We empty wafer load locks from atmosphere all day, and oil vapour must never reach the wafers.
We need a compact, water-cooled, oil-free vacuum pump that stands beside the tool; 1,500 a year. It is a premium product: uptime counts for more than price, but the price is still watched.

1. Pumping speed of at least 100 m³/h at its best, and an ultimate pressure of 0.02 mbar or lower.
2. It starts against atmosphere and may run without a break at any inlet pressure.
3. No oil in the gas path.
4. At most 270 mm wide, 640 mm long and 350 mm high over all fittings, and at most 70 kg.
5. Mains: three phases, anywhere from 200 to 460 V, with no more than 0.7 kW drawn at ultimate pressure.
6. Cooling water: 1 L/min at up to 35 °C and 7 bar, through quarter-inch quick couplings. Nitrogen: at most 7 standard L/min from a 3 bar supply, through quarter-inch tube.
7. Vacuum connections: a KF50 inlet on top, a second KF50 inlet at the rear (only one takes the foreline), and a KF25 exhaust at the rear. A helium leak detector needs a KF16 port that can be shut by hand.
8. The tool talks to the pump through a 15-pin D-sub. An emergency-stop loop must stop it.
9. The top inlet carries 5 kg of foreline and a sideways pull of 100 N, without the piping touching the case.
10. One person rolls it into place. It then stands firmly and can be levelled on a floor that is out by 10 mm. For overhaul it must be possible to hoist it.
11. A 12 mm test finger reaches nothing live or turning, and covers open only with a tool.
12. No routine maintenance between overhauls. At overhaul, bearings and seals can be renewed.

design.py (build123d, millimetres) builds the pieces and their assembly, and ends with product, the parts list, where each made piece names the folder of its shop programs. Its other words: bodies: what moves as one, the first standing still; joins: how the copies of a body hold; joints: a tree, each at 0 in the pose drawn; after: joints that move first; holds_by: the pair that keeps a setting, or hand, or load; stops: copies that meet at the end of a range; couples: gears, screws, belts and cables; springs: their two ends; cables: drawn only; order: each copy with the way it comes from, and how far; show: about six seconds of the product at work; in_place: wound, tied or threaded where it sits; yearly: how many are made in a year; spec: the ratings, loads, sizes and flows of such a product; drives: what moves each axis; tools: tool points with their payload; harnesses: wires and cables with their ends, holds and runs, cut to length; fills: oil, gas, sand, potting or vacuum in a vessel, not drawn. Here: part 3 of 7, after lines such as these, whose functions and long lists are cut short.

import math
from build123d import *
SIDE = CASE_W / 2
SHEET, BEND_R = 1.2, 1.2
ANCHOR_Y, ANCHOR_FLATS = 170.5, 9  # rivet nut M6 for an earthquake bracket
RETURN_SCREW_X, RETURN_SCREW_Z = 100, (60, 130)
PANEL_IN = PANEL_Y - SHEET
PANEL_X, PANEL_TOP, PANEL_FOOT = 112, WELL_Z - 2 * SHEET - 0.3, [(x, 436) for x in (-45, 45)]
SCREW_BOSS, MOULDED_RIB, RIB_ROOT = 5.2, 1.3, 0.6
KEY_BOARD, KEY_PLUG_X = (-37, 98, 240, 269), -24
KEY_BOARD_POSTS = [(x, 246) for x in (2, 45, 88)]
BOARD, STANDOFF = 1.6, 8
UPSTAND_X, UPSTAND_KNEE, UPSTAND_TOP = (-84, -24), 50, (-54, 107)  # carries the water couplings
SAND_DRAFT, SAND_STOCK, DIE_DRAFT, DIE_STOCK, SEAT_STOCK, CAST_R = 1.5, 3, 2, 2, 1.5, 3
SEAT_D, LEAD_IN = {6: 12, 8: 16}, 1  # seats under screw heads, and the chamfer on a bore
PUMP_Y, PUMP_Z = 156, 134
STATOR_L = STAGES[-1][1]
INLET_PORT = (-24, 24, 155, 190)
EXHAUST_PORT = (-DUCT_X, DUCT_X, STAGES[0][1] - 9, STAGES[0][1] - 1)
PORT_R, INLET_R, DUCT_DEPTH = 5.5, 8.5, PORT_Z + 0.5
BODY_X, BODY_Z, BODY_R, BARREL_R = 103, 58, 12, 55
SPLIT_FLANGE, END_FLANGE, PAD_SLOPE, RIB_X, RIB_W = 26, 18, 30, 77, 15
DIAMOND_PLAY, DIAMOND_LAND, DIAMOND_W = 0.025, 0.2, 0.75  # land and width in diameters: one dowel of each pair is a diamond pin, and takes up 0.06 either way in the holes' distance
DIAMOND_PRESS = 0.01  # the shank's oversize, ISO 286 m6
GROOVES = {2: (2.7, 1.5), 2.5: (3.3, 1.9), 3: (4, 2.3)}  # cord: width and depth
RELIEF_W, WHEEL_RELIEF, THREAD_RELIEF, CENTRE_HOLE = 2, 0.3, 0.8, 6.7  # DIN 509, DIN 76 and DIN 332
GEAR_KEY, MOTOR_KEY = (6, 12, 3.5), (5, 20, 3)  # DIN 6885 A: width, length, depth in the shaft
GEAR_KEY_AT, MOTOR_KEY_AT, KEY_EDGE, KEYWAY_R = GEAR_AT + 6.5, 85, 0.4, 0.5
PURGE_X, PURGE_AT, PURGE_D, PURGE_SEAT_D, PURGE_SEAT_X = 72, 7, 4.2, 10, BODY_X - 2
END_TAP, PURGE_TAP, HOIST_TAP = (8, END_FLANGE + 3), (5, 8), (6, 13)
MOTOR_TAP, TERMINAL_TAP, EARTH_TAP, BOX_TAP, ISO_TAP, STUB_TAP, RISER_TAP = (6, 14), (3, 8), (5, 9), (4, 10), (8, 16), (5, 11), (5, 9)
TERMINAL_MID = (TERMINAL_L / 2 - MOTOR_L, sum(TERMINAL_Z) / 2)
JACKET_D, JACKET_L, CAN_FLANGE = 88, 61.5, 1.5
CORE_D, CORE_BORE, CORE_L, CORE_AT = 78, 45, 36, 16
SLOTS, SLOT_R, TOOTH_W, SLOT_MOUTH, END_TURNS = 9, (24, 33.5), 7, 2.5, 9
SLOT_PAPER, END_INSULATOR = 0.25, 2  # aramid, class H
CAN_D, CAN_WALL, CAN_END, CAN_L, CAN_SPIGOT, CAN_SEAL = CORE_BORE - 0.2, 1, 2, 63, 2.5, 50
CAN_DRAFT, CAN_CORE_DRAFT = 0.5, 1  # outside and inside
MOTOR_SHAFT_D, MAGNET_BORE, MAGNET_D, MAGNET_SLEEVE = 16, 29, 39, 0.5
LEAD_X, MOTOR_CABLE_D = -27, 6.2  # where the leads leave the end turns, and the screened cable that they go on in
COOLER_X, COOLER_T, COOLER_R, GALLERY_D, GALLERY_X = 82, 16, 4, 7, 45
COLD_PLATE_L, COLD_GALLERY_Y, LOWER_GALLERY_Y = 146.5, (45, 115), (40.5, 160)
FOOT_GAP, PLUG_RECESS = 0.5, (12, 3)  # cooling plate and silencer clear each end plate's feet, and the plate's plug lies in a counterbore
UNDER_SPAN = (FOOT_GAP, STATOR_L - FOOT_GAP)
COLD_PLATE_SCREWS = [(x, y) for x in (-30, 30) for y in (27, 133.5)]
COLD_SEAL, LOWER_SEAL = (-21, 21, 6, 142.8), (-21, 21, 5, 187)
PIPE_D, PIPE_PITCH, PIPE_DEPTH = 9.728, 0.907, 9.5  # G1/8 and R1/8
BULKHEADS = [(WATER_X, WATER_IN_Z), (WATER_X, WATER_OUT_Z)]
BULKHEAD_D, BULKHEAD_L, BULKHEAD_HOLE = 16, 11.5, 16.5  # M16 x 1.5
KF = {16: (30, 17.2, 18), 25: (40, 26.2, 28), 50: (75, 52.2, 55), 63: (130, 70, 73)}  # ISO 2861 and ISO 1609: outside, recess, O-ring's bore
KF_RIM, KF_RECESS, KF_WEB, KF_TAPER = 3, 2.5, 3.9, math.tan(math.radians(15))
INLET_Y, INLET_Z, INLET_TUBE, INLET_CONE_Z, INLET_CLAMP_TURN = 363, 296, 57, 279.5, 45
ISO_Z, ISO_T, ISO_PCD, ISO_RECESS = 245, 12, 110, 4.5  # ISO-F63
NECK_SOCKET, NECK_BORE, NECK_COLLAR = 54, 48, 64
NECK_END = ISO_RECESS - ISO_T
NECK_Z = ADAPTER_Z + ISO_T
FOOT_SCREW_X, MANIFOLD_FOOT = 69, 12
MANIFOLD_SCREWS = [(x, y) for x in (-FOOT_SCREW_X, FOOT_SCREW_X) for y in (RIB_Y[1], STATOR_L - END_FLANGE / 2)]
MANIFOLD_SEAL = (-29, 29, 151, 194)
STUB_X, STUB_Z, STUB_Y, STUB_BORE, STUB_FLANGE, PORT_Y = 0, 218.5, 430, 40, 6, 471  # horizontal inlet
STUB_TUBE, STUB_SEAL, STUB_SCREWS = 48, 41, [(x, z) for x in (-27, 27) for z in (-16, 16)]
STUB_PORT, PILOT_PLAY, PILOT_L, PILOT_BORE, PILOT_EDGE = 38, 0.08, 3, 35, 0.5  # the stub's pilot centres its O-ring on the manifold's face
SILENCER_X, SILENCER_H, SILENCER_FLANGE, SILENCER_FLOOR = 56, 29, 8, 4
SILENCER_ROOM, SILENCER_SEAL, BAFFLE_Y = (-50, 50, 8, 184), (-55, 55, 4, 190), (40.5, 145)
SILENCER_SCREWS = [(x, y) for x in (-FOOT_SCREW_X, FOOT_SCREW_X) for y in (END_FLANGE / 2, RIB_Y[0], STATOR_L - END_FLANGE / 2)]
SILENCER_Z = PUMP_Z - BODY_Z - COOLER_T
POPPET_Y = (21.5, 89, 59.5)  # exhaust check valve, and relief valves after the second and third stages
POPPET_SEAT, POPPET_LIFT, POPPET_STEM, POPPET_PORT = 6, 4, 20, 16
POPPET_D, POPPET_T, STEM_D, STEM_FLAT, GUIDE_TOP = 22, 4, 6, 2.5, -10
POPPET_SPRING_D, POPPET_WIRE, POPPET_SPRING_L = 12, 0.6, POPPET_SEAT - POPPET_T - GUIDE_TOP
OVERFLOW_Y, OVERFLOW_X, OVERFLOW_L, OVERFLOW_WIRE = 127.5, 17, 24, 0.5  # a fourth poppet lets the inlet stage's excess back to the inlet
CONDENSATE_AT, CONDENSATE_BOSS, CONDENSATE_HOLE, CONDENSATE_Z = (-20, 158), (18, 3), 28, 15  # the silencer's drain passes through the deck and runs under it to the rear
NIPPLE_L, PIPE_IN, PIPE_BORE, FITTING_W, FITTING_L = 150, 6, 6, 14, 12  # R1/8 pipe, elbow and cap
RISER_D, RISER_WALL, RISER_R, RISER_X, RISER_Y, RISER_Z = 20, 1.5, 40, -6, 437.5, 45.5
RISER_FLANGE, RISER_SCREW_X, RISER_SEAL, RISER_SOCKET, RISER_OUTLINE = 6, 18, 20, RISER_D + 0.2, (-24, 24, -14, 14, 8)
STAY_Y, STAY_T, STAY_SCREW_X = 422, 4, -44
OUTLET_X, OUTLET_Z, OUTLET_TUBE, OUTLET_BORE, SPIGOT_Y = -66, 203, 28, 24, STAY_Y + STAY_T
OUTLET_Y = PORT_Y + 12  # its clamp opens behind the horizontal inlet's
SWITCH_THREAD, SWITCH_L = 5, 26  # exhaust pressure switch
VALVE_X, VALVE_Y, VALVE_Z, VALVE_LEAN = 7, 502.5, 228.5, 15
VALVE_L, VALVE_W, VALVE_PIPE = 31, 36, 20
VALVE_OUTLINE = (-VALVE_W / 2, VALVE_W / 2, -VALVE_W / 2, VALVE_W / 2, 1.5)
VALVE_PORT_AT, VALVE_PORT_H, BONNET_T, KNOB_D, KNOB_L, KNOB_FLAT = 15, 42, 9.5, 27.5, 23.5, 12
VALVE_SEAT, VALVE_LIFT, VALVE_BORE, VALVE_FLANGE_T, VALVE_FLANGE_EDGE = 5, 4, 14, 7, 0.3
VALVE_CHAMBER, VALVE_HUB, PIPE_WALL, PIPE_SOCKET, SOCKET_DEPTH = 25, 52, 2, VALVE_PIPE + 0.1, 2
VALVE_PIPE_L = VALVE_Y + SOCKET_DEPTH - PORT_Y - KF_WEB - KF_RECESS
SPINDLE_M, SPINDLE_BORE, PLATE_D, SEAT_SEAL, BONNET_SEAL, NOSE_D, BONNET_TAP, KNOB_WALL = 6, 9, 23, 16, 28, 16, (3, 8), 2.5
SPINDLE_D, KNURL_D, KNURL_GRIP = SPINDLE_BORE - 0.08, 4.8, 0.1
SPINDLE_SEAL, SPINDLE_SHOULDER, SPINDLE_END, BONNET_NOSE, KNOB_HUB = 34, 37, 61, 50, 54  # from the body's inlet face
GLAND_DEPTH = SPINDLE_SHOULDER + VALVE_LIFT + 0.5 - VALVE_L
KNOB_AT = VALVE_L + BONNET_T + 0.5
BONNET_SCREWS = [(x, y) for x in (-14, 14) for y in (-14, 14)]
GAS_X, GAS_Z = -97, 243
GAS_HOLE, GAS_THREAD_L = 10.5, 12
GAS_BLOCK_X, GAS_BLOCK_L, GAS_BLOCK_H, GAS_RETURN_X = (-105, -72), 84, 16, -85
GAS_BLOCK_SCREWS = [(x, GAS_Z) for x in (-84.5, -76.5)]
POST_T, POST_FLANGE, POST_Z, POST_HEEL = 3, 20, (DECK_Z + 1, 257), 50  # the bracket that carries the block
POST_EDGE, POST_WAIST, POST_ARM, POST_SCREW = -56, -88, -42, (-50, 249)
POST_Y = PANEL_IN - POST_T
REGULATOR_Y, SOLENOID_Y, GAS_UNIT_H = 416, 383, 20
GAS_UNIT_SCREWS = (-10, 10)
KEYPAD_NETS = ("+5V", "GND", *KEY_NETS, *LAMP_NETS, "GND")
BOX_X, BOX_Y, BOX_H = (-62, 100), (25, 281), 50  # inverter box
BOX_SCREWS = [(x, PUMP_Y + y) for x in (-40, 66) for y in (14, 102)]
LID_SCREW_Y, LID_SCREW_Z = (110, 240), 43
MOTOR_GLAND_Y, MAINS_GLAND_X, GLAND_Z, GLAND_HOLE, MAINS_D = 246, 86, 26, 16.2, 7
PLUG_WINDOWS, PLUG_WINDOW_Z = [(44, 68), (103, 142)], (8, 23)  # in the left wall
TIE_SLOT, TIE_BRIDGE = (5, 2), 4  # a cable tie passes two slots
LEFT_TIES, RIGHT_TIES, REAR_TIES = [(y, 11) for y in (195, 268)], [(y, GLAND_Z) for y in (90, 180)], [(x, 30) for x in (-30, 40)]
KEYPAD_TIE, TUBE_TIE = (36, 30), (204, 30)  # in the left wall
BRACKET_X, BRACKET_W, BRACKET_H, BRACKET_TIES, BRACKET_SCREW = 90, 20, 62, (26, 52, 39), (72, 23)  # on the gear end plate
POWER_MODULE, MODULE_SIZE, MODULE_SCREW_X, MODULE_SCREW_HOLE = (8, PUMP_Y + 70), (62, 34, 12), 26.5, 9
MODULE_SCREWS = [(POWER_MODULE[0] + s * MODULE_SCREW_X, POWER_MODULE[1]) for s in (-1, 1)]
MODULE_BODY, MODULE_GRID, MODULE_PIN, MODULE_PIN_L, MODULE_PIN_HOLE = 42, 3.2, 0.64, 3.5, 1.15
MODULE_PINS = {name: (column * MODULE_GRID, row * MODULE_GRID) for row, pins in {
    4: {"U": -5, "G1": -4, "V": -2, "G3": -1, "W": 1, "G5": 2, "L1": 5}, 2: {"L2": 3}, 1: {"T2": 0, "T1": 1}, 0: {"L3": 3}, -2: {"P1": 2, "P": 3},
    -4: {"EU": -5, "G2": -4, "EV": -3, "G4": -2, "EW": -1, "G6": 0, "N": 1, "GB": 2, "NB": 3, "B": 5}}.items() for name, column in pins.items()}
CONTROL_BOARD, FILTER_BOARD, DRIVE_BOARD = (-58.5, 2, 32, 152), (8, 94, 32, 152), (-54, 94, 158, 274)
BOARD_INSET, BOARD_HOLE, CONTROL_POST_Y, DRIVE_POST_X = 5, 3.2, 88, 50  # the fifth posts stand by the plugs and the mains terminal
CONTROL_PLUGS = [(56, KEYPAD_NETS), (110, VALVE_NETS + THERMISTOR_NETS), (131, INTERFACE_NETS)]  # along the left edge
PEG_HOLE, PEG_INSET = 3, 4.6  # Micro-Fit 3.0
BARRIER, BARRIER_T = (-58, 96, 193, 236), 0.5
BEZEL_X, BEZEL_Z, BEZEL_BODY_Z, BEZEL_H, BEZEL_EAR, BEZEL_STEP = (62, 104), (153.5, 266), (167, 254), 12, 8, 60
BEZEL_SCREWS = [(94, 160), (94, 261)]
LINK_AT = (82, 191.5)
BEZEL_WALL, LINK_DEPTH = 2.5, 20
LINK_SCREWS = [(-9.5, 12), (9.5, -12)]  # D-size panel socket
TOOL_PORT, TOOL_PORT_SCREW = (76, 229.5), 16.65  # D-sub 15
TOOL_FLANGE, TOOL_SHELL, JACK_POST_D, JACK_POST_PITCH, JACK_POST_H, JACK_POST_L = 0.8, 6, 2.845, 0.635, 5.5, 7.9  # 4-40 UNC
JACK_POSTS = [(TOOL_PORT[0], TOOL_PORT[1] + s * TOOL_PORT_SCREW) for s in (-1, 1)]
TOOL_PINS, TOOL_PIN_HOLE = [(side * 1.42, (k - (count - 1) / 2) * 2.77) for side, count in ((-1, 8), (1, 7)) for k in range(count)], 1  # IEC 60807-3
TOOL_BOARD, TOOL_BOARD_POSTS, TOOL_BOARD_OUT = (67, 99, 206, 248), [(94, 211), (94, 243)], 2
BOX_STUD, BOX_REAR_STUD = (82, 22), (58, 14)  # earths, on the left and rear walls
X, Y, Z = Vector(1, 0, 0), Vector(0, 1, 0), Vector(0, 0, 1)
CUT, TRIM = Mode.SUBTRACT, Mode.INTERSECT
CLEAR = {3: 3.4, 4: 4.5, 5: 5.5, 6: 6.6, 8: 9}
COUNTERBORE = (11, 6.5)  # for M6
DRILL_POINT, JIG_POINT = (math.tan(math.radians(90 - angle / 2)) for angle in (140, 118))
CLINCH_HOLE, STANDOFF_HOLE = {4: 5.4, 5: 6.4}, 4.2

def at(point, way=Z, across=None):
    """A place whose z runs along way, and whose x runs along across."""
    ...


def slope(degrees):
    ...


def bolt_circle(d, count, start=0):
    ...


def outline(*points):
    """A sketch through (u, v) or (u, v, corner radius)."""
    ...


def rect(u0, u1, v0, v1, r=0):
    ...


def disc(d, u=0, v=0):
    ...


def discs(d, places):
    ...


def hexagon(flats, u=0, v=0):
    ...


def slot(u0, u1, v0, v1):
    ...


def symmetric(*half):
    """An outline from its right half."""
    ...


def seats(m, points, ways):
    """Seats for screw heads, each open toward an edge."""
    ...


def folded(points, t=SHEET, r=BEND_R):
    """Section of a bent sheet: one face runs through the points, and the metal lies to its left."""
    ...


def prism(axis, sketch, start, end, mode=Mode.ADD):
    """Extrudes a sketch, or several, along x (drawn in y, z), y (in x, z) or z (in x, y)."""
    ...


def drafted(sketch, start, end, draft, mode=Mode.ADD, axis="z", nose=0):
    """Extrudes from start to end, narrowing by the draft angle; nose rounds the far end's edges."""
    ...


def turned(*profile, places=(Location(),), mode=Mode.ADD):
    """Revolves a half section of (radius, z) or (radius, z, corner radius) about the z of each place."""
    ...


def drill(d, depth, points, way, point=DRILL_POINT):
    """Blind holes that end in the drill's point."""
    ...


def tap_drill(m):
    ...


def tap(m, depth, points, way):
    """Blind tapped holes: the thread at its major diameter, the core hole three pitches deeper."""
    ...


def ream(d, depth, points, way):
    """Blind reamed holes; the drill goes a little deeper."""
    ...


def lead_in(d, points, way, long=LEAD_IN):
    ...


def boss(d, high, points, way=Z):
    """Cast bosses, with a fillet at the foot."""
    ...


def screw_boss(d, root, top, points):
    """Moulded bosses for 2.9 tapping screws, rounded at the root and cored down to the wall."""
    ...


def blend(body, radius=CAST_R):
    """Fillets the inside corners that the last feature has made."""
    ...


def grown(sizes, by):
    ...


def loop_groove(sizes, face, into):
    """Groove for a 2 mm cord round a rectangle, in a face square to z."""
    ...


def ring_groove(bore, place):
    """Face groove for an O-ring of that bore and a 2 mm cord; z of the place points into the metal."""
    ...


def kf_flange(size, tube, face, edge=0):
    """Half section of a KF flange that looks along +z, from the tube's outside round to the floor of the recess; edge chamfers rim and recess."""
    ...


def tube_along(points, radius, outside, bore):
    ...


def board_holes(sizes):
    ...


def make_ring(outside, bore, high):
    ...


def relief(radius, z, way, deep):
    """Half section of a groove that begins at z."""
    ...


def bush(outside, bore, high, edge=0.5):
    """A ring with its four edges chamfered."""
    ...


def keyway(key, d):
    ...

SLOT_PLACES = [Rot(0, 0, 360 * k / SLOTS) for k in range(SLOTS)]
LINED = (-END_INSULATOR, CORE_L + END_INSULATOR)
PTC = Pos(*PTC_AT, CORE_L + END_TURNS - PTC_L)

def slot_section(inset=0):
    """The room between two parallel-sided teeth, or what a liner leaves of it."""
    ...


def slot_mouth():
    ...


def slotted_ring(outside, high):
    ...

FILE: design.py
def make_end_insulator():  # keeps the end turns off the teeth's corners
    return slotted_ring(CORE_D - 4, END_INSULATOR)


def make_slot_liner():  # runs through the core and both end insulators
    with BuildPart() as liner:
        prism("z", slot_section() - slot_section(SLOT_PAPER), *LINED)
        prism("z", slot_mouth(), *LINED, CUT)
    return liner.part


def make_phase_separator():  # between the two coils of a slot, and their end turns
    room = slot_section(SLOT_PAPER).bounding_box()
    with BuildPart() as separator:
        prism("y", rect(room.min.X, room.max.X, -END_TURNS, CORE_L + END_TURNS), -SLOT_PAPER / 2, SLOT_PAPER / 2)
    return separator.part


def end_turns(mode=Mode.ADD):
    inner, outer, high = SLOT_R[0] - 0.3, SLOT_R[1] + 1.5, END_TURNS - END_INSULATOR
    turned((inner, 0), (outer, 0), (outer, high, 4), (inner, high, 4), places=[at((0, 0, LINED[0]), -Z), at((0, 0, LINED[1]))], mode=mode)


def winding_inserts():
    separator = make_phase_separator()
    return [*(place * separator for place in SLOT_PLACES), PTC * make_motor_thermistor()]


def make_motor_winding():
    with BuildPart() as winding:
        prism("z", [place * slot_section(SLOT_PAPER) for place in SLOT_PLACES], *LINED)
        end_turns()
        add(winding_inserts(), mode=CUT)
    return winding.part


def make_motor_potting():  # its end backs the can's flange
    with BuildPart() as potting:
        prism("z", disc(CORE_D), CAN_FLANGE - CORE_AT, CORE_L + END_TURNS + 2)
        prism("z", disc(CORE_D), 0, CORE_L, CUT)
        prism("z", disc(CORE_D - 4), *LINED, CUT)
        prism("z", [place * slot_mouth() for place in SLOT_PLACES], *LINED)
        prism("z", disc(CORE_BORE), CAN_FLANGE - CORE_AT, CORE_L + END_TURNS + 2, CUT)
        lead_in(CORE_BORE, [(0, 0, CAN_FLANGE - CORE_AT)], Z)
        end_turns(CUT)
        add(winding_inserts(), mode=CUT)
        prism("z", rect(-CORE_D / 2, LEAD_X + 3, TERMINAL_MID[1] - 3.5, TERMINAL_MID[1] + 3.5), CORE_L + END_TURNS - 2, CORE_L + END_TURNS + 2, CUT)  # the leads' way out
    return potting.part


def make_motor_can():  # keeps the vacuum from the winding
    r, flange, floor = CAN_D / 2, JACKET_D / 2 - 0.2, CAN_L - CAN_END
    tip = r - (CAN_L - CAN_FLANGE) * slope(CAN_DRAFT)
    mouth, bottom = (r - CAN_WALL - (z - CAN_FLANGE) * slope(CAN_CORE_DRAFT) for z in (-CAN_SPIGOT, floor))
    with BuildPart() as can:
        turned((mouth, -CAN_SPIGOT), (r - 0.05, -CAN_SPIGOT), (r, 0, 0.5), (flange, 0), (flange - 0.05, CAN_FLANGE), (r, CAN_FLANGE, 0.5), (tip, CAN_L, 3), (0, CAN_L), (0, floor), (bottom, floor, 1.5))
    return can.part


def make_motor_hub():
    with BuildPart() as hub:
        bush(MAGNET_BORE - 0.1, MOTOR_SHAFT_D, CORE_L, 0.3)
        prism("z", keyway(MOTOR_KEY, MOTOR_SHAFT_D), 0, CORE_L, CUT)
    return hub.part


def make_motor_magnet():  # one ring with six poles
    return make_ring(MAGNET_D - 0.1, MAGNET_BORE, CORE_L)


def make_magnet_sleeve():
    return make_ring(MAGNET_D + 2 * MAGNET_SLEEVE, MAGNET_D, CORE_L)


# ================================================================ cooling plates
COLD_PLATE_TAPS = [(x, y - PUMP_Y) for x, y in BOX_SCREWS + MODULE_SCREWS]
VALVE_ROOM_D, EXHAUST_STEP, OVERFLOW_GUIDE, LOWER_PLUG_Y = POPPET_D + 4, 3, 12.5, FOOT_GAP + PLUG_RECESS[1]


def plate_galleries(ports, front):
    """Mouth, way, depth and core hole's depth of two drillings from the left edge, and of the one from the front that joins them."""
    past, short_of_seal = GALLERY_D / 2 + 1, COOLER_X + LOWER_SEAL[0] - 7
    long = ports[1] + past - front
    return [*(((-COOLER_X, y, COOLER_T / 2), X, COOLER_X + GALLERY_X + past, short_of_seal) for y in ports), ((GALLERY_X, front, COOLER_T / 2), Y, long, long // 2)]


def stepped_galleries(ports, front=0):
    """The mouth's core hole runs on for part of each drilling."""
    for mouth, way, depth, core in plate_galleries(ports, front):
        drill(tap_drill(PIPE_D), core, [mouth], way)
        drill(GALLERY_D, depth, [mouth], way, JIG_POINT)
        tap(PIPE_D, PIPE_DEPTH, [mouth], way)


def make_cold_plate():
    """Closes the upper transfer ports, guides the overflow poppet and cools stator and power module; z = 0 lies on the stator."""
    with BuildPart() as plate:
        prism("z", rect(-COOLER_X, COOLER_X, 0, COLD_PLATE_L, COOLER_R), 0, COOLER_T)
        loop_groove(COLD_SEAL, 0, 1)
        ream(STEM_D, OVERFLOW_GUIDE, [(0, OVERFLOW_Y, 0)], Z)
        prism("z", discs(CLEAR[6], COLD_PLATE_SCREWS), 0, COOLER_T, CUT)
        prism("z", discs(COUNTERBORE[0], COLD_PLATE_SCREWS), COOLER_T - COUNTERBORE[1], COOLER_T, CUT)
        stepped_galleries(COLD_GALLERY_Y)
        tap(*BOX_TAP, [(x, y, COOLER_T) for x, y in COLD_PLATE_TAPS], -Z)
    return plate.part


def make_cooling_plate():
    """Closes the lower transfer ports, seats the poppets and is the silencer's lid; z = 0 lies on the silencer."""
    with BuildPart() as plate:
        prism("z", rect(-COOLER_X, COOLER_X, *UNDER_SPAN, COOLER_R), 0, COOLER_T)
        loop_groove(LOWER_SEAL, COOLER_T, -1)
        prism("z", [*discs(POPPET_PORT, [(0, y) for y in POPPET_Y[1:]]), *discs(CLEAR[6], SILENCER_SCREWS)], 0, COOLER_T, CUT)
        prism("z", disc(POPPET_PORT, 0, POPPET_Y[0]), 0, COOLER_T - EXHAUST_STEP, CUT)
        prism("z", slot(*EXHAUST_PORT), POPPET_SEAT + EXHAUST_STEP, COOLER_T, CUT)
        prism("z", discs(VALVE_ROOM_D, [(0, y) for y in POPPET_Y]), 0, POPPET_SEAT, CUT)
        prism("y", disc(PLUG_RECESS[0], GALLERY_X, COOLER_T / 2), 0, LOWER_PLUG_Y, CUT)
        stepped_galleries(LOWER_GALLERY_Y, LOWER_PLUG_Y)
    return plate.part


# ================================================================ inlets
ISO_BOLTS = bolt_circle(ISO_PCD, 4, 45)
# from the manifold's origin, under the vertical inlet and on the stator
ON_STATOR = PUMP_Y - INLET_Y
MANIFOLD_H, MANIFOLD_STUB, MANIFOLD_STAY = (z - PUMP_Z - BODY_Z for z in (ISO_Z, STUB_Z, OUTLET_Z))
MANIFOLD_FRONT, MANIFOLD_HEEL, MANIFOLD_EAR, MANIFOLD_REAR = COLD_PLATE_L + 0.5 + ON_STATOR, STATOR_L + ON_STATOR, STAY_Y - INLET_Y, STUB_Y - INLET_Y
MANIFOLD_X, STUB_PAD_X, BOWL_FLOOR, THROAT_TOP, HEEL_RELIEF, ISO_PROUD = 52, 36, 6, 43, 1, 1

def manifold_casting():
    """Parted on its middle plane: throat, bowl, branch and rear wall stand between the foot and the top flange."""
    draft, wide, iso_r = slope(DIE_DRAFT), RIB_X + 5, KF[63][0] / 2
    low, top, back = -DIE_STOCK, MANIFOLD_H + DIE_STOCK, MANIFOLD_REAR + DIE_STOCK
    foot, flange, wall = MANIFOLD_FOOT + SEAT_STOCK, MANIFOLD_H - 15, MANIFOLD_REAR - 16

    def deck(under, over):
        return outline((0, under - wide * draft), (wide, under), (wide, over), (0, over + wide * draft))

    rear = [(MANIFOLD_X, back, 2), (0, back + MANIFOLD_X * draft)]
    with BuildPart() as plan:
        heel = (MANIFOLD_X, MANIFOLD_HEEL + (RIB_X - MANIFOLD_X) * draft, 5)
        prism("z", symmetric((0, MANIFOLD_FRONT), (RIB_X, MANIFOLD_FRONT + RIB_X * draft, 6), (RIB_X, MANIFOLD_HEEL, 6), heel, *rear), low - 5, MANIFOLD_STUB)
        prism("z", [disc(2 * iso_r), symmetric((MANIFOLD_X, 0), *rear)], MANIFOLD_STUB, top + 5)
    with BuildPart() as casting:
        prism("y", [deck(low, foot), deck(flange, top)], -iso_r - 5, back + 5)
        prism("z", outline((0, MANIFOLD_FRONT + 2), (30, MANIFOLD_FRONT + 2 + 30 * draft, 12), (41, -8, 40), (41, 14, 25), (26, 34, 10), (26, wall - 1, 5), (wide, wall + 1), (wide, back + 5), (0, back + 5)), 0, MANIFOLD_H)
        blend(casting)
        mirror(about=Plane.YZ)
        add(plan.part, mode=TRIM)
    return casting.part


def make_manifold():  # the top is an ISO-F63 face
    outside, recess, _ = KF[63]
    seal = (*MANIFOLD_SEAL[:2], *(y + ON_STATOR for y in MANIFOLD_SEAL[2:]))
    screws = [(x, y + ON_STATOR) for x, y in MANIFOLD_SCREWS]
    with BuildPart() as manifold:
        add(manifold_casting())
        prism("x", outline((-SIDE, 0), (MANIFOLD_HEEL, 0), (MANIFOLD_HEEL, HEEL_RELIEF), (MANIFOLD_REAR, HEEL_RELIEF), (MANIFOLD_REAR, MANIFOLD_H), (-SIDE, MANIFOLD_H)), -SIDE, SIDE, TRIM)
        prism("z", disc(2 * outside) - disc(outside + 1), MANIFOLD_H - ISO_PROUD, MANIFOLD_H, CUT)
        prism("z", [rect(s * STUB_PAD_X, s * SIDE, MANIFOLD_EAR, MANIFOLD_REAR) for s in (-1, 1)], 0, MANIFOLD_H, CUT)
        prism("z", disc(recess), BOWL_FLOOR, MANIFOLD_H, CUT)
        prism("z", Pos(0, ON_STATOR) * rect(*INLET_PORT, INLET_R), 0, THROAT_TOP, CUT)
        prism("y", disc(STUB_PORT, STUB_X, MANIFOLD_STUB), 0, MANIFOLD_REAR, CUT)
        lead_in(STUB_PORT, [(STUB_X, MANIFOLD_REAR, MANIFOLD_STUB)], -Y, PILOT_EDGE)
        loop_groove(seal, 0, 1)
        prism("z", seats(6, screws, [(x, 0) for x, _ in screws]), MANIFOLD_FOOT, MANIFOLD_STUB, CUT)
        prism("z", discs(CLEAR[6], screws), 0, MANIFOLD_FOOT, CUT)
        tap(*ISO_TAP, [(x, y, MANIFOLD_H) for x, y in ISO_BOLTS], -Z)
        tap(*STUB_TAP, [*((STUB_X + x, MANIFOLD_REAR, MANIFOLD_STUB + z) for x, z in STUB_SCREWS), (STAY_SCREW_X, MANIFOLD_EAR, MANIFOLD_STAY)], -Y)
    return manifold.part


def make_inlet_adapter():  # ISO-F63, bored for the neck
    (r, recess, _), bore = (d / 2 for d in KF[63]), NECK_SOCKET / 2
    with BuildPart() as adapter:
        turned((recess, 0), (r - 0.5, 0), (r, 0.5), (r, ISO_T - 0.5), (r - 0.5, ISO_T), (bore + 0.5, ISO_T), (bore, ISO_T - 0.5), (bore, ISO_RECESS), (recess, ISO_RECESS))
        prism("z", discs(CLEAR[8], ISO_BOLTS), 0, ISO_T, CUT)
    return adapter.part


def make_inlet_neck():
    """KF50 above; its spigot is welded into the adapter from the vacuum side, which makes the two one reducer."""
    face, bore, r, collar = INLET_Z - NECK_Z, NECK_BORE / 2, (NECK_SOCKET - 0.1) / 2, NECK_COLLAR / 2
    with BuildPart() as neck:
        turned((bore, NECK_END), (r - 0.5, NECK_END), (r, NECK_END + 0.5), (r, 0), (collar, 0), (collar, 1),
               (INLET_TUBE / 2, INLET_CONE_Z - NECK_Z), *kf_flange(50, INLET_TUBE, face), (bore, face - KF_RECESS))
    return neck.part


def make_inlet_stub():  # KF50
    face, bore, r, pilot, throat = PORT_Y - STUB_Y, STUB_BORE / 2, KF[50][0] / 2, (STUB_PORT - PILOT_PLAY) / 2, PILOT_BORE / 2
    with BuildPart() as stub:
        turned((throat, -PILOT_L), (pilot - PILOT_EDGE, -PILOT_L), (pilot, PILOT_EDGE - PILOT_L), (pilot, 0), (r - 0.5, 0), (r, 0.5), (r, STUB_FLANGE), (STUB_TUBE / 2, STUB_FLANGE),
               *kf_flange(50, STUB_TUBE, face), (bore + 4, face - KF_RECESS), (bore, face - 9), (bore, 2 * STUB_FLANGE), (throat, STUB_FLANGE))
        ring_groove(STUB_SEAL, Location())
        prism("z", discs(CLEAR[5], STUB_SCREWS), 0, STUB_FLANGE, CUT)
    return stub.part


# ================================================================ exhaust
SILENCER_OUTLET, GUIDE_DEPTH, CONDENSATE_FACE = (RISER_X, RISER_Z - SILENCER_Z), 13, -SILENCER_H - CONDENSATE_BOSS[1]
RISER_SCREWS = [(RISER_X + s * RISER_SCREW_X, SILENCER_OUTLET[1]) for s in (-1, 1)]


def silencer_casting():
    floor, flange, (x0, x1, y0, y1) = SILENCER_FLOOR - SILENCER_H, -SILENCER_FLANGE - SEAT_STOCK, SILENCER_ROOM
    ends, front, rear, past = [y0, *(y + s * 2.5 for y in BAFFLE_Y for s in (-1, 1)), y1], y0 - 5, y1 + 6, STATOR_L + 12
    pad = [(RISER_X + 26, rear, 4), (RISER_X + 26, past, 8), (RISER_X - 26, past, 8), (RISER_X - 26, rear, 4)]
    with BuildPart() as casting:
        prism("z", rect(-SIDE, SIDE, -10, past + 10), flange, DIE_STOCK)
        drafted(outline((-SILENCER_X, front, 11), (SILENCER_X, front, 11), (SILENCER_X, rear, 11), *pad, (-SILENCER_X, rear, 11)), 0, -SILENCER_H, DIE_DRAFT, nose=5)
        blend(casting)
        drafted(rect(-RIB_X, RIB_X, FOOT_GAP, UNDER_SPAN[1] + DIE_STOCK + 1, 6), DIE_STOCK, -SILENCER_H, DIE_DRAFT, TRIM)
        boss(CONDENSATE_BOSS[0], CONDENSATE_BOSS[1] + DIE_STOCK, [(*CONDENSATE_AT, -SILENCER_H)], -Z)
        for a, b in zip(ends[::2], ends[1::2]):
            drafted(rect(x0, x1, a, b, 6), DIE_STOCK, floor, DIE_DRAFT, CUT, nose=CAST_R)
        for y, x in zip(BAFFLE_Y, (-28, 28)):
            prism("y", Pos(x, 0) * symmetric((5, floor, CAST_R), (6, DIE_STOCK)), y - 8, y + 8, CUT)
        boss(14, GUIDE_TOP + DIE_STOCK - floor, [(0, y, floor) for y in POPPET_Y])
    return casting.part


def make_silencer():
    """Three expansion chambers in a row under the cooling plate; z = 0 is its joint face.
    The slots in its baffles reach the floor, so that all three chambers empty through one drain"""
    with BuildPart() as case:
        add(silencer_casting())
        prism("z", rect(-SIDE, SIDE, *UNDER_SPAN), CONDENSATE_FACE, 0, TRIM)
        prism("z", disc(PIPE_D, *CONDENSATE_AT), CONDENSATE_FACE, 0, CUT)
        prism("z", discs(SEAT_D[8], [(0, y) for y in POPPET_Y]), GUIDE_TOP, 0, CUT)
        ream(STEM_D, GUIDE_DEPTH, [(0, y, GUIDE_TOP) for y in POPPET_Y], -Z)
        prism("y", disc(RISER_D - 2 * RISER_WALL, *SILENCER_OUTLET), SILENCER_ROOM[3] - 5, STATOR_L, CUT)
        tap(*RISER_TAP, [(x, UNDER_SPAN[1], z) for x, z in RISER_SCREWS], -Y)
        loop_groove(SILENCER_SEAL, 0, -1)
        prism("z", seats(6, SILENCER_SCREWS, [(x, 0) for x, _ in SILENCER_SCREWS]), -SILENCER_H, -SILENCER_FLANGE, CUT)
        prism("z", discs(CLEAR[6], SILENCER_SCREWS), -SILENCER_FLANGE, 0, CUT)
    return case.part


def make_poppet():  # its collar centres the spring and ends the lift; a flat on the stem vents the guide
    end, stem, collar, stop = POPPET_T + POPPET_STEM, STEM_D / 2 - 0.1, POPPET_SPRING_D / 2 - POPPET_WIRE - 0.3, POPPET_T + POPPET_SPRING_L - POPPET_LIFT
    with BuildPart() as poppet:
        turned((0, 0), (POPPET_D / 2 - 0.5, 0), (POPPET_D / 2, 0.5), (POPPET_D / 2, POPPET_T), (collar, POPPET_T), (collar, stop), (stem, stop), (stem, end - 0.5), (stem - 0.5, end), (0, end))
        prism("z", rect(STEM_FLAT, STEM_D, -STEM_D, STEM_D), stop, end, CUT)
    return poppet.part


def make_poppet_spring():
    return make_ring(POPPET_SPRING_D, POPPET_SPRING_D - 2 * POPPET_WIRE, POPPET_SPRING_L)


def make_overflow_spring():
    return make_ring(POPPET_SPRING_D, POPPET_SPRING_D - 2 * OVERFLOW_WIRE, POPPET_SPRING_L)


RISER_UP = Vector(OUTLET_X - RISER_X, 0, OUTLET_Z - RISER_Z).normalized()
RISER_FOOT = PUMP_Y + UNDER_SPAN[1]
RISER_PATH = [Vector(RISER_X, RISER_FOOT + RISER_FLANGE / 2, RISER_Z), Vector(RISER_X, RISER_Y, RISER_Z), Vector(OUTLET_X, RISER_Y, OUTLET_Z) - RISER_UP * 7]


def make_riser():
    with BuildPart() as riser:
        tube_along(RISER_PATH, RISER_R, RISER_D, RISER_D - 2 * RISER_WALL)
    return riser.part


def make_riser_flange():
    with BuildPart() as flange:
        prism("z", rect(*RISER_OUTLINE), 0, RISER_FLANGE)
        prism("z", [disc(RISER_D - 2 * RISER_WALL), *discs(CLEAR[5], [(s * RISER_SCREW_X, 0) for s in (-1, 1)])], 0, RISER_FLANGE, CUT)
        prism("z", disc(RISER_SOCKET), RISER_FLANGE / 2, RISER_FLANGE, CUT)
        ring_groove(RISER_SEAL, Location())
    return flange.part


def make_outlet_spigot():  # KF25; the riser enters from +y
    face = OUTLET_Y - SPIGOT_Y
    with BuildPart() as spigot:
        turned((OUTLET_BORE / 2, 0), (OUTLET_TUBE / 2, 0), *kf_flange(25, OUTLET_TUBE, face), (OUTLET_BORE / 2, face - KF_RECESS))
        prism("y", disc(RISER_SOCKET, 0, RISER_Y - SPIGOT_Y), 0, OUTLET_TUBE, CUT)
    return spigot.part


def make_outlet_stay():  # closes the spigot, ties it to the manifold and carries the pressure switch
    reach = STAY_SCREW_X - OUTLET_X
    with BuildPart() as stay:
        prism("z", outline((-15, -15, 15), (reach + 6, -15, 8), (reach + 6, 15, 8), (-15, 15, 15)), 0, STAY_T)
        prism("z", [disc(6, reach, 0), disc(SWITCH_THREAD)], 0, STAY_T, CUT)
    return stay.part


# ================================================================ leak-test valve: z along the spindle, from the body's inlet face
def make_valve_body():
    """The test port looks along -y."""
    half = VALVE_W / 2
    with BuildPart() as body:
        prism("z", rect(*VALVE_OUTLINE), 0, VALVE_L)
        for d, low, high in ((PIPE_SOCKET, 0, SOCKET_DEPTH), (VALVE_BORE, 0, VALVE_SEAT), (VALVE_CHAMBER, VALVE_SEAT, VALVE_L)):
            prism("z", disc(d), low, high, CUT)
        prism("y", disc(VALVE_BORE, 0, VALVE_PORT_AT), -half, 0, CUT)
        prism("y", disc(PIPE_SOCKET, 0, VALVE_PORT_AT), -half, SOCKET_DEPTH - half, CUT)
        tap(*BONNET_TAP, [(x, y, VALVE_L) for x, y in BONNET_SCREWS], -Z)
    return body.part


def make_valve_flange():  # KF50, with the pipe off its centre
    hub, back, edge = VALVE_HUB / 2, -VALVE_FLANGE_T, VALVE_FLANGE_EDGE
    with BuildPart() as flange:
        turned((0, back), (hub - edge, back), (hub, back + edge), *kf_flange(50, VALVE_HUB, 0, edge), (0, -KF_RECESS))
        prism("z", disc(PIPE_SOCKET, VALVE_X - STUB_X, VALVE_Z - STUB_Z), -VALVE_FLANGE_T, 0, CUT)
    return flange.part


def make_valve_pipe():
    return make_ring(VALVE_PIPE, VALVE_PIPE - 2 * PIPE_WALL, VALVE_PIPE_L)


def make_test_port():  # KF16
    face, bore = VALVE_PORT_H - VALVE_W / 2, VALVE_BORE / 2
    with BuildPart() as port:
        turned((bore, -SOCKET_DEPTH), (VALVE_PIPE / 2, -SOCKET_DEPTH), (VALVE_PIPE / 2, face - 9), (8.75, face - 8), *kf_flange(16, 17.5, face), (bore, face - KF_RECESS))
    return port.part


def make_valve_bonnet():
    top, mouth = VALVE_L + BONNET_T, [(0, 0, VALVE_L)]
    with BuildPart() as bonnet:
        prism("z", rect(*VALVE_OUTLINE), VALVE_L, top)
        prism("z", disc(NOSE_D), top, BONNET_NOSE)  # inside the knob, tapped M6
        prism("z", disc(SPINDLE_M), VALVE_L, BONNET_NOSE, CUT)
        ream(SPINDLE_BORE, GLAND_DEPTH, mouth, Z)
        lead_in(SPINDLE_BORE, mouth, Z)
        ring_groove(BONNET_SEAL, Pos(0, 0, VALVE_L))
        prism("z", discs(CLEAR[3], BONNET_SCREWS), VALVE_L, top, CUT)
    return bonnet.part


def make_valve_spindle():  # plate, stop collar, seal, thread and knurled end
    (wide, deep), collar, r, thread_r = GROOVES[2], VALVE_L - VALVE_LIFT, SPINDLE_D / 2, SPINDLE_M / 2
    with BuildPart() as spindle:
        turned((0, VALVE_SEAT), (PLATE_D / 2, VALVE_SEAT), (PLATE_D / 2, VALVE_SEAT + 4), (6.5, VALVE_SEAT + 4, 1), (6.5, collar), (r, collar), (r, SPINDLE_SHOULDER),
               *relief(thread_r, SPINDLE_SHOULDER, 1, THREAD_RELIEF), (thread_r, SPINDLE_SHOULDER + RELIEF_W), (thread_r, KNOB_HUB - 0.5), (KNURL_D / 2, KNOB_HUB),
               (KNURL_D / 2, SPINDLE_END - 0.5), (KNURL_D / 2 - 0.3, SPINDLE_END), (0, SPINDLE_END))
        turned((r - deep, -wide / 2), (r, -wide / 2), (r, wide / 2), (r - deep, wide / 2), places=[Pos(0, 0, SPINDLE_SEAL)], mode=CUT)
        ring_groove(SEAT_SEAL, Pos(0, 0, VALVE_SEAT))
    return spindle.part


def knob_body():
    top = KNOB_AT + KNOB_L
    with BuildPart() as body:
        turned((0, KNOB_AT), (KNOB_D / 2, KNOB_AT), (KNOB_D / 2, KNOB_AT + 1.5), (KNOB_D / 2 - 1, top - 1.5, 4), (KNOB_FLAT / 2, top), (0, top))
    return body.part


def make_valve_knob():
    ceiling, skirt, hub, hole = KNOB_AT + KNOB_L - KNOB_WALL, KNOB_D / 2 - KNOB_WALL, KNURL_D / 2 + 0.6 * KNOB_WALL, (KNURL_D - KNURL_GRIP) / 2
    with BuildPart() as knob:
        add(knob_body())
        # the hollow and the hub
        turned((0, KNOB_AT), (skirt, KNOB_AT), (skirt - (ceiling - KNOB_AT) * slope(2.5), ceiling - 1, 1.5), (KNOB_FLAT / 2, ceiling, 3), (hub + (ceiling - KNOB_HUB) * slope(1), ceiling, RIB_ROOT),
               (hub, KNOB_HUB), (hole, KNOB_HUB), (hole, ceiling, RIB_ROOT), (0, ceiling), mode=CUT)
    return knob.part


# ================================================================ purge
GAS_BACK, GAS_UNITS = GAS_RETURN_X - GAS_X, (REGULATOR_Y - POST_Y, SOLENOID_Y - POST_Y)
GAS_BLOCK_PLAN = (GAS_BLOCK_X[0] - GAS_X, GAS_BLOCK_X[1] - GAS_X, -GAS_BLOCK_L, 0)
GAS_GALLERIES = [((0, 0, 0), -Y, 2 - GAS_UNITS[0]), *(((x, -GAS_BLOCK_L, 0), Y, GAS_BLOCK_L + y + 2) for x, y in zip((GAS_BACK, 0), GAS_UNITS))]  # mouth, way and depth
GAS_PORT_D, GAS_PORTS = 3, [(x, y) for x in (0, GAS_BACK) for y in GAS_UNITS]
GAS_UNIT_TAP, GAS_UNIT_HOLES = (3, 7), [(GAS_BACK / 2, y + step) for y in GAS_UNITS for step in GAS_UNIT_SCREWS]


def make_purge_block():
    """Origin on the gas inlet's axis, at the bracket. Gas runs to the regulator, on along the second gallery to the valve, and out at the front."""
    half = GAS_BLOCK_H / 2
    with BuildPart() as block:
        prism("z", rect(*GAS_BLOCK_PLAN, 1), -half, half)
        for (mouth, way, depth), port in zip(GAS_GALLERIES, ((PIPE_D, PIPE_DEPTH), PURGE_TAP, PURGE_TAP)):
            drill(PURGE_D, depth, [mouth], way)
            tap(*port, [mouth], way)
        prism("z", discs(GAS_PORT_D, GAS_PORTS), -half, 0, CUT)
        tap(*GAS_UNIT_TAP, [(x, y, -half) for x, y in GAS_UNIT_HOLES], Z)
        tap(*BOX_TAP, [(x - GAS_X, 0, 0) for x, _ in GAS_BLOCK_SCREWS], -Y)
    return block.part


POST_THREADS = [POST_SCREW, *((-RETURN_SCREW_X, z) for z in RETURN_SCREW_Z)]


def make_purge_bracket():
    """An angle inside the rear panel: it takes a pull on the nitrogen hose down to the deck's upstand, past the exhaust's hole."""
    (low, top), hole = POST_Z, OUTLET_X - POST_WAIST
    with BuildPart() as bracket:
        prism("z", folded([(POST_ARM, PANEL_IN), (-PANEL_X, PANEL_IN), (-PANEL_X, PANEL_IN - POST_FLANGE)], POST_T, POST_T), low, top)
        web = outline((-PANEL_X, POST_HEEL), (-RETURN_SCREW_X, POST_HEEL, 3), (UPSTAND_X[0], low, 5), (POST_EDGE, low, 5), (POST_EDGE, RETURN_SCREW_Z[1], 20), (OUTLET_X - 6, OUTLET_Z - hole, 3),
                      (POST_WAIST, OUTLET_Z - hole / 2, 12), (POST_WAIST, OUTLET_Z + hole, hole), (POST_ARM, OUTLET_Z + hole, 5), (POST_ARM, top, 5), (-PANEL_X, top))
        prism("y", web, PANEL_IN - POST_FLANGE, PANEL_IN, TRIM)
        prism("y", [*discs(BULKHEAD_HOLE, BULKHEADS), disc(GAS_HOLE, GAS_X, GAS_Z), *discs(CLEAR[4], GAS_BLOCK_SCREWS), *discs(5, POST_THREADS)], POST_Y, PANEL_IN, CUT)
    return bracket.part


# ================================================================ electrics
CONTROL_POSTS = [*board_holes(CONTROL_BOARD), (CONTROL_BOARD[0] + BOARD_INSET, CONTROL_POST_Y)]
FILTER_POSTS = board_holes(FILTER_BOARD)
DRIVE_POSTS = [*board_holes(DRIVE_BOARD), (DRIVE_POST_X, DRIVE_BOARD[2] + BOARD_INSET)]


def tie_slots(places):
    long, wide = TIE_SLOT
    return [Pos(u, v + s * (TIE_BRIDGE + wide) / 2) * slot(-long / 2, long / 2, -wide / 2, wide / 2) for u, v in places for s in (-1, 1)]


def make_inverter_box():  # z = 0 lies on the cold plate
    (x0, x1), (y0, y1), bend = BOX_X, BOX_Y, SHEET + BEND_R + 0.6
    long, wide, _ = MODULE_SIZE
    with BuildPart() as box:
        prism("y", folded([(x0, BOX_H), (x0, 0), (x1, 0), (x1, BOX_H)]), y0 + bend, y1 - bend)
        prism("x", folded([(y0, BOX_H + BEND_R), (y0, 0), (y1, 0), (y1, BOX_H + BEND_R)]), x0 + bend, x1 - bend)
        window = Pos(*POWER_MODULE) * rect(-long / 2 - 3, long / 2 + 3, -wide / 2 - 3, wide / 2 + 3, 3)
        prism("z", [window, *discs(CLEAR[4], BOX_SCREWS), *discs(STANDOFF_HOLE, CONTROL_POSTS + FILTER_POSTS + DRIVE_POSTS)], 0, SHEET, CUT)
        prism("x", discs(CLINCH_HOLE[4], [(y, LID_SCREW_Z) for y in LID_SCREW_Y]), x0, x1, CUT)
        plugs = [rect(*span, *PLUG_WINDOW_Z, 2) for span in PLUG_WINDOWS]
        prism("x", [*plugs, disc(GLAND_HOLE, MOTOR_GLAND_Y, GLAND_Z), disc(4, *BOX_STUD), *tie_slots([*LEFT_TIES, KEYPAD_TIE, TUBE_TIE])], x0, x0 + SHEET, CUT)
        prism("x", tie_slots(RIGHT_TIES), x1 - SHEET, x1, CUT)
        prism("y", [disc(GLAND_HOLE, MAINS_GLAND_X, GLAND_Z), disc(4, *BOX_REAR_STUD), *tie_slots(REAR_TIES)], y1 - SHEET, y1, CUT)
    return box.part


def make_inverter_lid():
    x0, x1, top = BOX_X[0] - SHEET, BOX_X[1] + SHEET, BOX_H + BEND_R + SHEET
    with BuildPart() as lid:
        prism("y", folded([(x1, LID_SCREW_Z - 6), (x1, top), (x0, top), (x0, LID_SCREW_Z - 6)]), *BOX_Y)
        prism("x", discs(CLEAR[4], [(y, LID_SCREW_Z) for y in LID_SCREW_Y]), x0, x1, CUT)
    return lid.part


def make_cable_bracket():  # keeps mains leads and rear loom apart, and off the hot end plate; y = 0 is its screw
    with BuildPart() as bracket:
        prism("y", folded([(BRACKET_SCREW[0] - BRACKET_W / 2, 0), (BRACKET_X, 0), (BRACKET_X, BRACKET_H)]), -BRACKET_W / 2, BRACKET_W / 2)
        fillet(bracket.edges().filter_by(Axis.X).group_by(Axis.Z)[-1] + bracket.edges().filter_by(Axis.Z).group_by(Axis.X)[0], 3)
        prism("z", disc(CLEAR[8], BRACKET_SCREW[0]), 0, SHEET, CUT)
        prism("x", tie_slots([(0, z) for z in BRACKET_TIES]), BRACKET_X - SHEET, BRACKET_X, CUT)
    return bracket.part


def make_barrier():
    """The white insulating sheet between keypad loom and inverter."""
    with BuildPart() as barrier:
        prism("z", rect(*BARRIER, 2), 0, BARRIER_T)
    return barrier.part


def bare_board(sizes, posts, *holes):
    with BuildPart() as board:
        prism("z", rect(*sizes), 0, BOARD)
        prism("z", [*discs(BOARD_HOLE, posts), *holes], 0, BOARD, CUT)
    return board.part


def header_pegs(middle, pins):
    """Where the pegs of an angled Micro-Fit header stand along the board's edge."""
    return [middle] if pins < 6 else [middle + s * (1.5 * (pins / 2 - 1) - 2.15) for s in (-1, 1)]


def make_control_board():
    return bare_board(CONTROL_BOARD, CONTROL_POSTS, *discs(PEG_HOLE, [(CONTROL_BOARD[0] + PEG_INSET, y) for middle, nets in CONTROL_PLUGS for y in header_pegs(middle, len(nets))]))


def make_filter_board():
    return bare_board(FILTER_BOARD, FILTER_POSTS)


def make_drive_board():  # the power module's screws are driven through it
    return bare_board(DRIVE_BOARD, DRIVE_POSTS, *discs(MODULE_SCREW_HOLE, MODULE_SCREWS), *(Pos(*POWER_MODULE) * hole for hole in discs(MODULE_PIN_HOLE, MODULE_PINS.values())))


def make_keypad_board():
    return bare_board(KEY_BOARD, KEY_BOARD_POSTS, *discs(PEG_HOLE, [(x, KEY_BOARD[2] + PEG_INSET) for x in header_pegs(KEY_PLUG_X, len(KEYPAD_NETS))]))


def make_interface_board():
    return bare_board(TOOL_BOARD, TOOL_BOARD_POSTS, *(Pos(*TOOL_PORT) * hole for hole in discs(TOOL_PIN_HOLE, TOOL_PINS)))


def bezel_body(inset=0):
    """The bezel's outside, stepped down to an ear at each end; inset by its wall, its hollow."""
    face, ear, half = inset - BEZEL_H, inset - BEZEL_EAR, (BEZEL_BODY_Z[1] - BEZEL_BODY_Z[0]) / 2 - inset * slope(BEZEL_STEP / 2)
    steps = symmetric((SIDE, 0), (SIDE, ear), (half, ear, 1 + inset), (half - (ear - face) / slope(BEZEL_STEP), face, 3.5 - inset))
    with BuildPart() as body:
        drafted(rect(*grown((*BEZEL_X, *BEZEL_Z), -inset), 4 - inset), 0, face - 1, 1)
        prism("x", Pos(sum(BEZEL_BODY_Z) / 2, 0) * steps, 0, SIDE, TRIM)
        fillet(body.edges(Select.NEW).filter_by_position(Axis.Z, face - 1, ear + 0.1), RIB_ROOT if inset else BEZEL_WALL)
    return body.part


def make_bezel():
    """Face of the tool interface module: x and y are the case's x and z, and it stands out along -z."""
    fixings = [(LINK_AT[0] + x, LINK_AT[1] + y) for x, y in LINK_SCREWS]
    room, floor = CLEAR[4] / 2 + 0.8, BEZEL_WALL - BEZEL_EAR
    with BuildPart() as bezel:
        add(bezel_body())
        # the hollow, the bosses and the sockets' holes are behind it
        add(bezel_body(BEZEL_WALL), mode=CUT)
        for (x, y), end in zip(BEZEL_SCREWS, BEZEL_Z):
            way, outside = math.copysign(1, y - end), room + MOULDED_RIB
            drafted(rect(x - outside, x + outside, *sorted((end + way * 0.5, y + way * outside)), 1.5), floor - 0.5, 0, 1)
            blend(bezel, RIB_ROOT)
            drafted(rect(x - room, x + room, *sorted((end + way * (BEZEL_WALL - 0.1), y + way * room)), 1), 0, floor, 1, CUT, nose=RIB_ROOT)
        screw_boss(SCREW_BOSS, BEZEL_WALL - BEZEL_H, -TOOL_BOARD_OUT, TOOL_BOARD_POSTS + fixings)
        prism("z", [disc(24, *LINK_AT), Pos(*TOOL_PORT) * rect(-5.7, 5.7, -13.6, 13.6, 2)], -BEZEL_H, 0, CUT)
        for d, holes in ((CLEAR[4], BEZEL_SCREWS), (3.1, JACK_POSTS), (2.3, fixings)):
            turned((0, -BEZEL_H), (d / 2 - 0.03, -BEZEL_H), (d / 2 + 0.1, 0), (0, 0), places=[Pos(*p) for p in holes], mode=CUT)
    return bezel.part

# ================================================================ bought: fasteners
def shank(m, length):
    lead = min(0.12 * m, 0.6)
    return [(0, -length), (m / 2 - lead, -length), (m / 2, lead - length), (m / 2, 0)]


def make_cap_screw(m, length):  # ISO 4762
    head, key = {3: (5.5, 2.5), 4: (7, 3), 5: (8.5, 4), 6: (10, 5), 8: (13, 6)}[m]
    with BuildPart() as screw:
        turned(*shank(m, length), (head / 2, 0), (head / 2, 0.9 * m), (head / 2 - 0.1 * m, m), (0, m))
        prism("z", hexagon(key), 0.45 * m, m, CUT)
    return screw.part


def make_button_screw(m, length):  # ISO 7380
    head, high, key = {3: (5.7, 1.65, 2), 4: (7.6, 2.2, 2.5), 5: (9.5, 2.75, 3), 6: (10.5, 3.3, 4), 8: (14, 4.4, 5)}[m]
    with BuildPart() as screw:
        turned(*shank(m, length), (head / 2, 0), (head / 2, 0.15 * high), (0.39 * head, 0.78 * high, 0.45 * head), (0.22 * head, high), (0, high))
        prism("z", hexagon(key), 0.3 * high, high, CUT)
    return screw.part


def make_pan_screw(m, length):  # ISO 7045, and ISO 7049 for 2.9
    head, high = {2.9: (5.5, 2.4), 3: (5.6, 2.4), 5: (9.5, 3.7)}[m]
    tip = [(0, -length), (0.3, -length), (m / 2, 0.8 * m - length), (m / 2, 0)] if m == 2.9 else shank(m, length)
    with BuildPart() as screw:
        turned(*tip, (head / 2, 0), (head / 2, high, 0.55 * high), (0, high))
        prism("z", [Rot(0, 0, a) * rect(-0.25 * head, 0.25 * head, -0.06 * head, 0.06 * head) for a in (0, 90)], 0.4 * high, high, CUT)
    return screw.part


def make_hex_bolt(m, length):  # ISO 4017
    flats, high = {5: (8, 3.5), 8: (13, 5.3)}[m]
    with BuildPart() as bolt:
        turned(*shank(m, length), (0, 0))
        prism("z", hexagon(flats), 0, high)
    return bolt.part


def make_nut(m, flats, high):
    with BuildPart() as nut:
        prism("z", hexagon(flats) - disc(m), 0, high)
    return nut.part


def make_plug(d, length, key):  # DIN 906
    with BuildPart() as plug:
        turned(*shank(d, length), (0, 0))
        prism("z", hexagon(key), -0.4 * length, 0, CUT)
    return plug.part


def make_sealing_plug():  # M5; the O-ring under its head isn't drawn
    with BuildPart() as plug:
        turned(*shank(5, 5), (4, 0), (4, 2.5), (3.5, 3), (0, 3))
        prism("z", hexagon(2.5), 0.5, 3, CUT)
    return plug.part


SIGHT_D, SIGHT_PANE = 7, (2, 4.5)


def make_sight_glass():  # G1/8
    with BuildPart() as body:
        turned(*shank(PIPE_D, 7), (0, 0))
        prism("z", hexagon(FITTING_W), 0, 5)
        prism("z", disc(SIGHT_D), -7, 5, CUT)
    return body.part


def make_sight_pane():  # fused into its body
    with BuildPart() as pane:
        prism("z", disc(SIGHT_D), *SIGHT_PANE)
    return pane.part


def make_jack_post():
    with BuildPart() as post:
        turned(*shank(JACK_POST_D, JACK_POST_L), (0, 0))
        prism("z", hexagon(4.75), 0, JACK_POST_H)
        prism("z", disc(JACK_POST_D), 1, JACK_POST_H, CUT)
    return post.part


def make_pin(d, length):
    with BuildPart() as pin:
        turned((0, 0), (d / 2, 0), (d / 2, length - 0.5), (d / 2 - 0.5, length), (0, length))
    return pin.part


def make_diamond_pin(d, length, shank):
    """Pressed in so that x points at the joint's round dowel; the head bears on two lands, across that line."""
    r, seat, head, land = d / 2, (d + DIAMOND_PRESS) / 2, (d - DIAMOND_PLAY) / 2, DIAMOND_LAND * d / 2
    with BuildPart() as pin:
        turned((0, shank), (head, shank), (head, length - LEAD_IN), (head - LEAD_IN * slope(30), length), (0, length))
        prism("z", symmetric((land, -r), (DIAMOND_W * r, 0), (land, r)), shank, length, TRIM)
        turned((0, 0), (seat - 0.5, 0), (seat, 0.5), (seat, shank), (0, shank))
    return pin.part


def make_clinch_nut(m):
    body = {4: 7.9, 5: 8.7}[m]
    with BuildPart() as nut:
        turned((m / 2, -0.9), (CLINCH_HOLE[m] / 2, -0.9), (CLINCH_HOLE[m] / 2, 0), (body / 2, 0), (body / 2, 2), (m / 2, 2))
    return nut.part


def make_rivet_nut():
    with BuildPart() as nut:
        prism("z", hexagon(ANCHOR_FLATS), -15, 0)
        prism("z", disc(11.5), 0, 0.8)
        prism("z", hexagon(7), -6, 0.8, CUT)
        prism("z", disc(6), -15, 0, CUT)
    return nut.part


def make_key(key):
    wide, long, _ = key
    with BuildPart() as part:
        prism("x", rect(-wide / 2, wide / 2, -long / 2, long / 2, wide / 2), 0, wide)
        chamfer(part.edges().filter_by(Plane.YZ), KEY_EDGE)
    return part.part
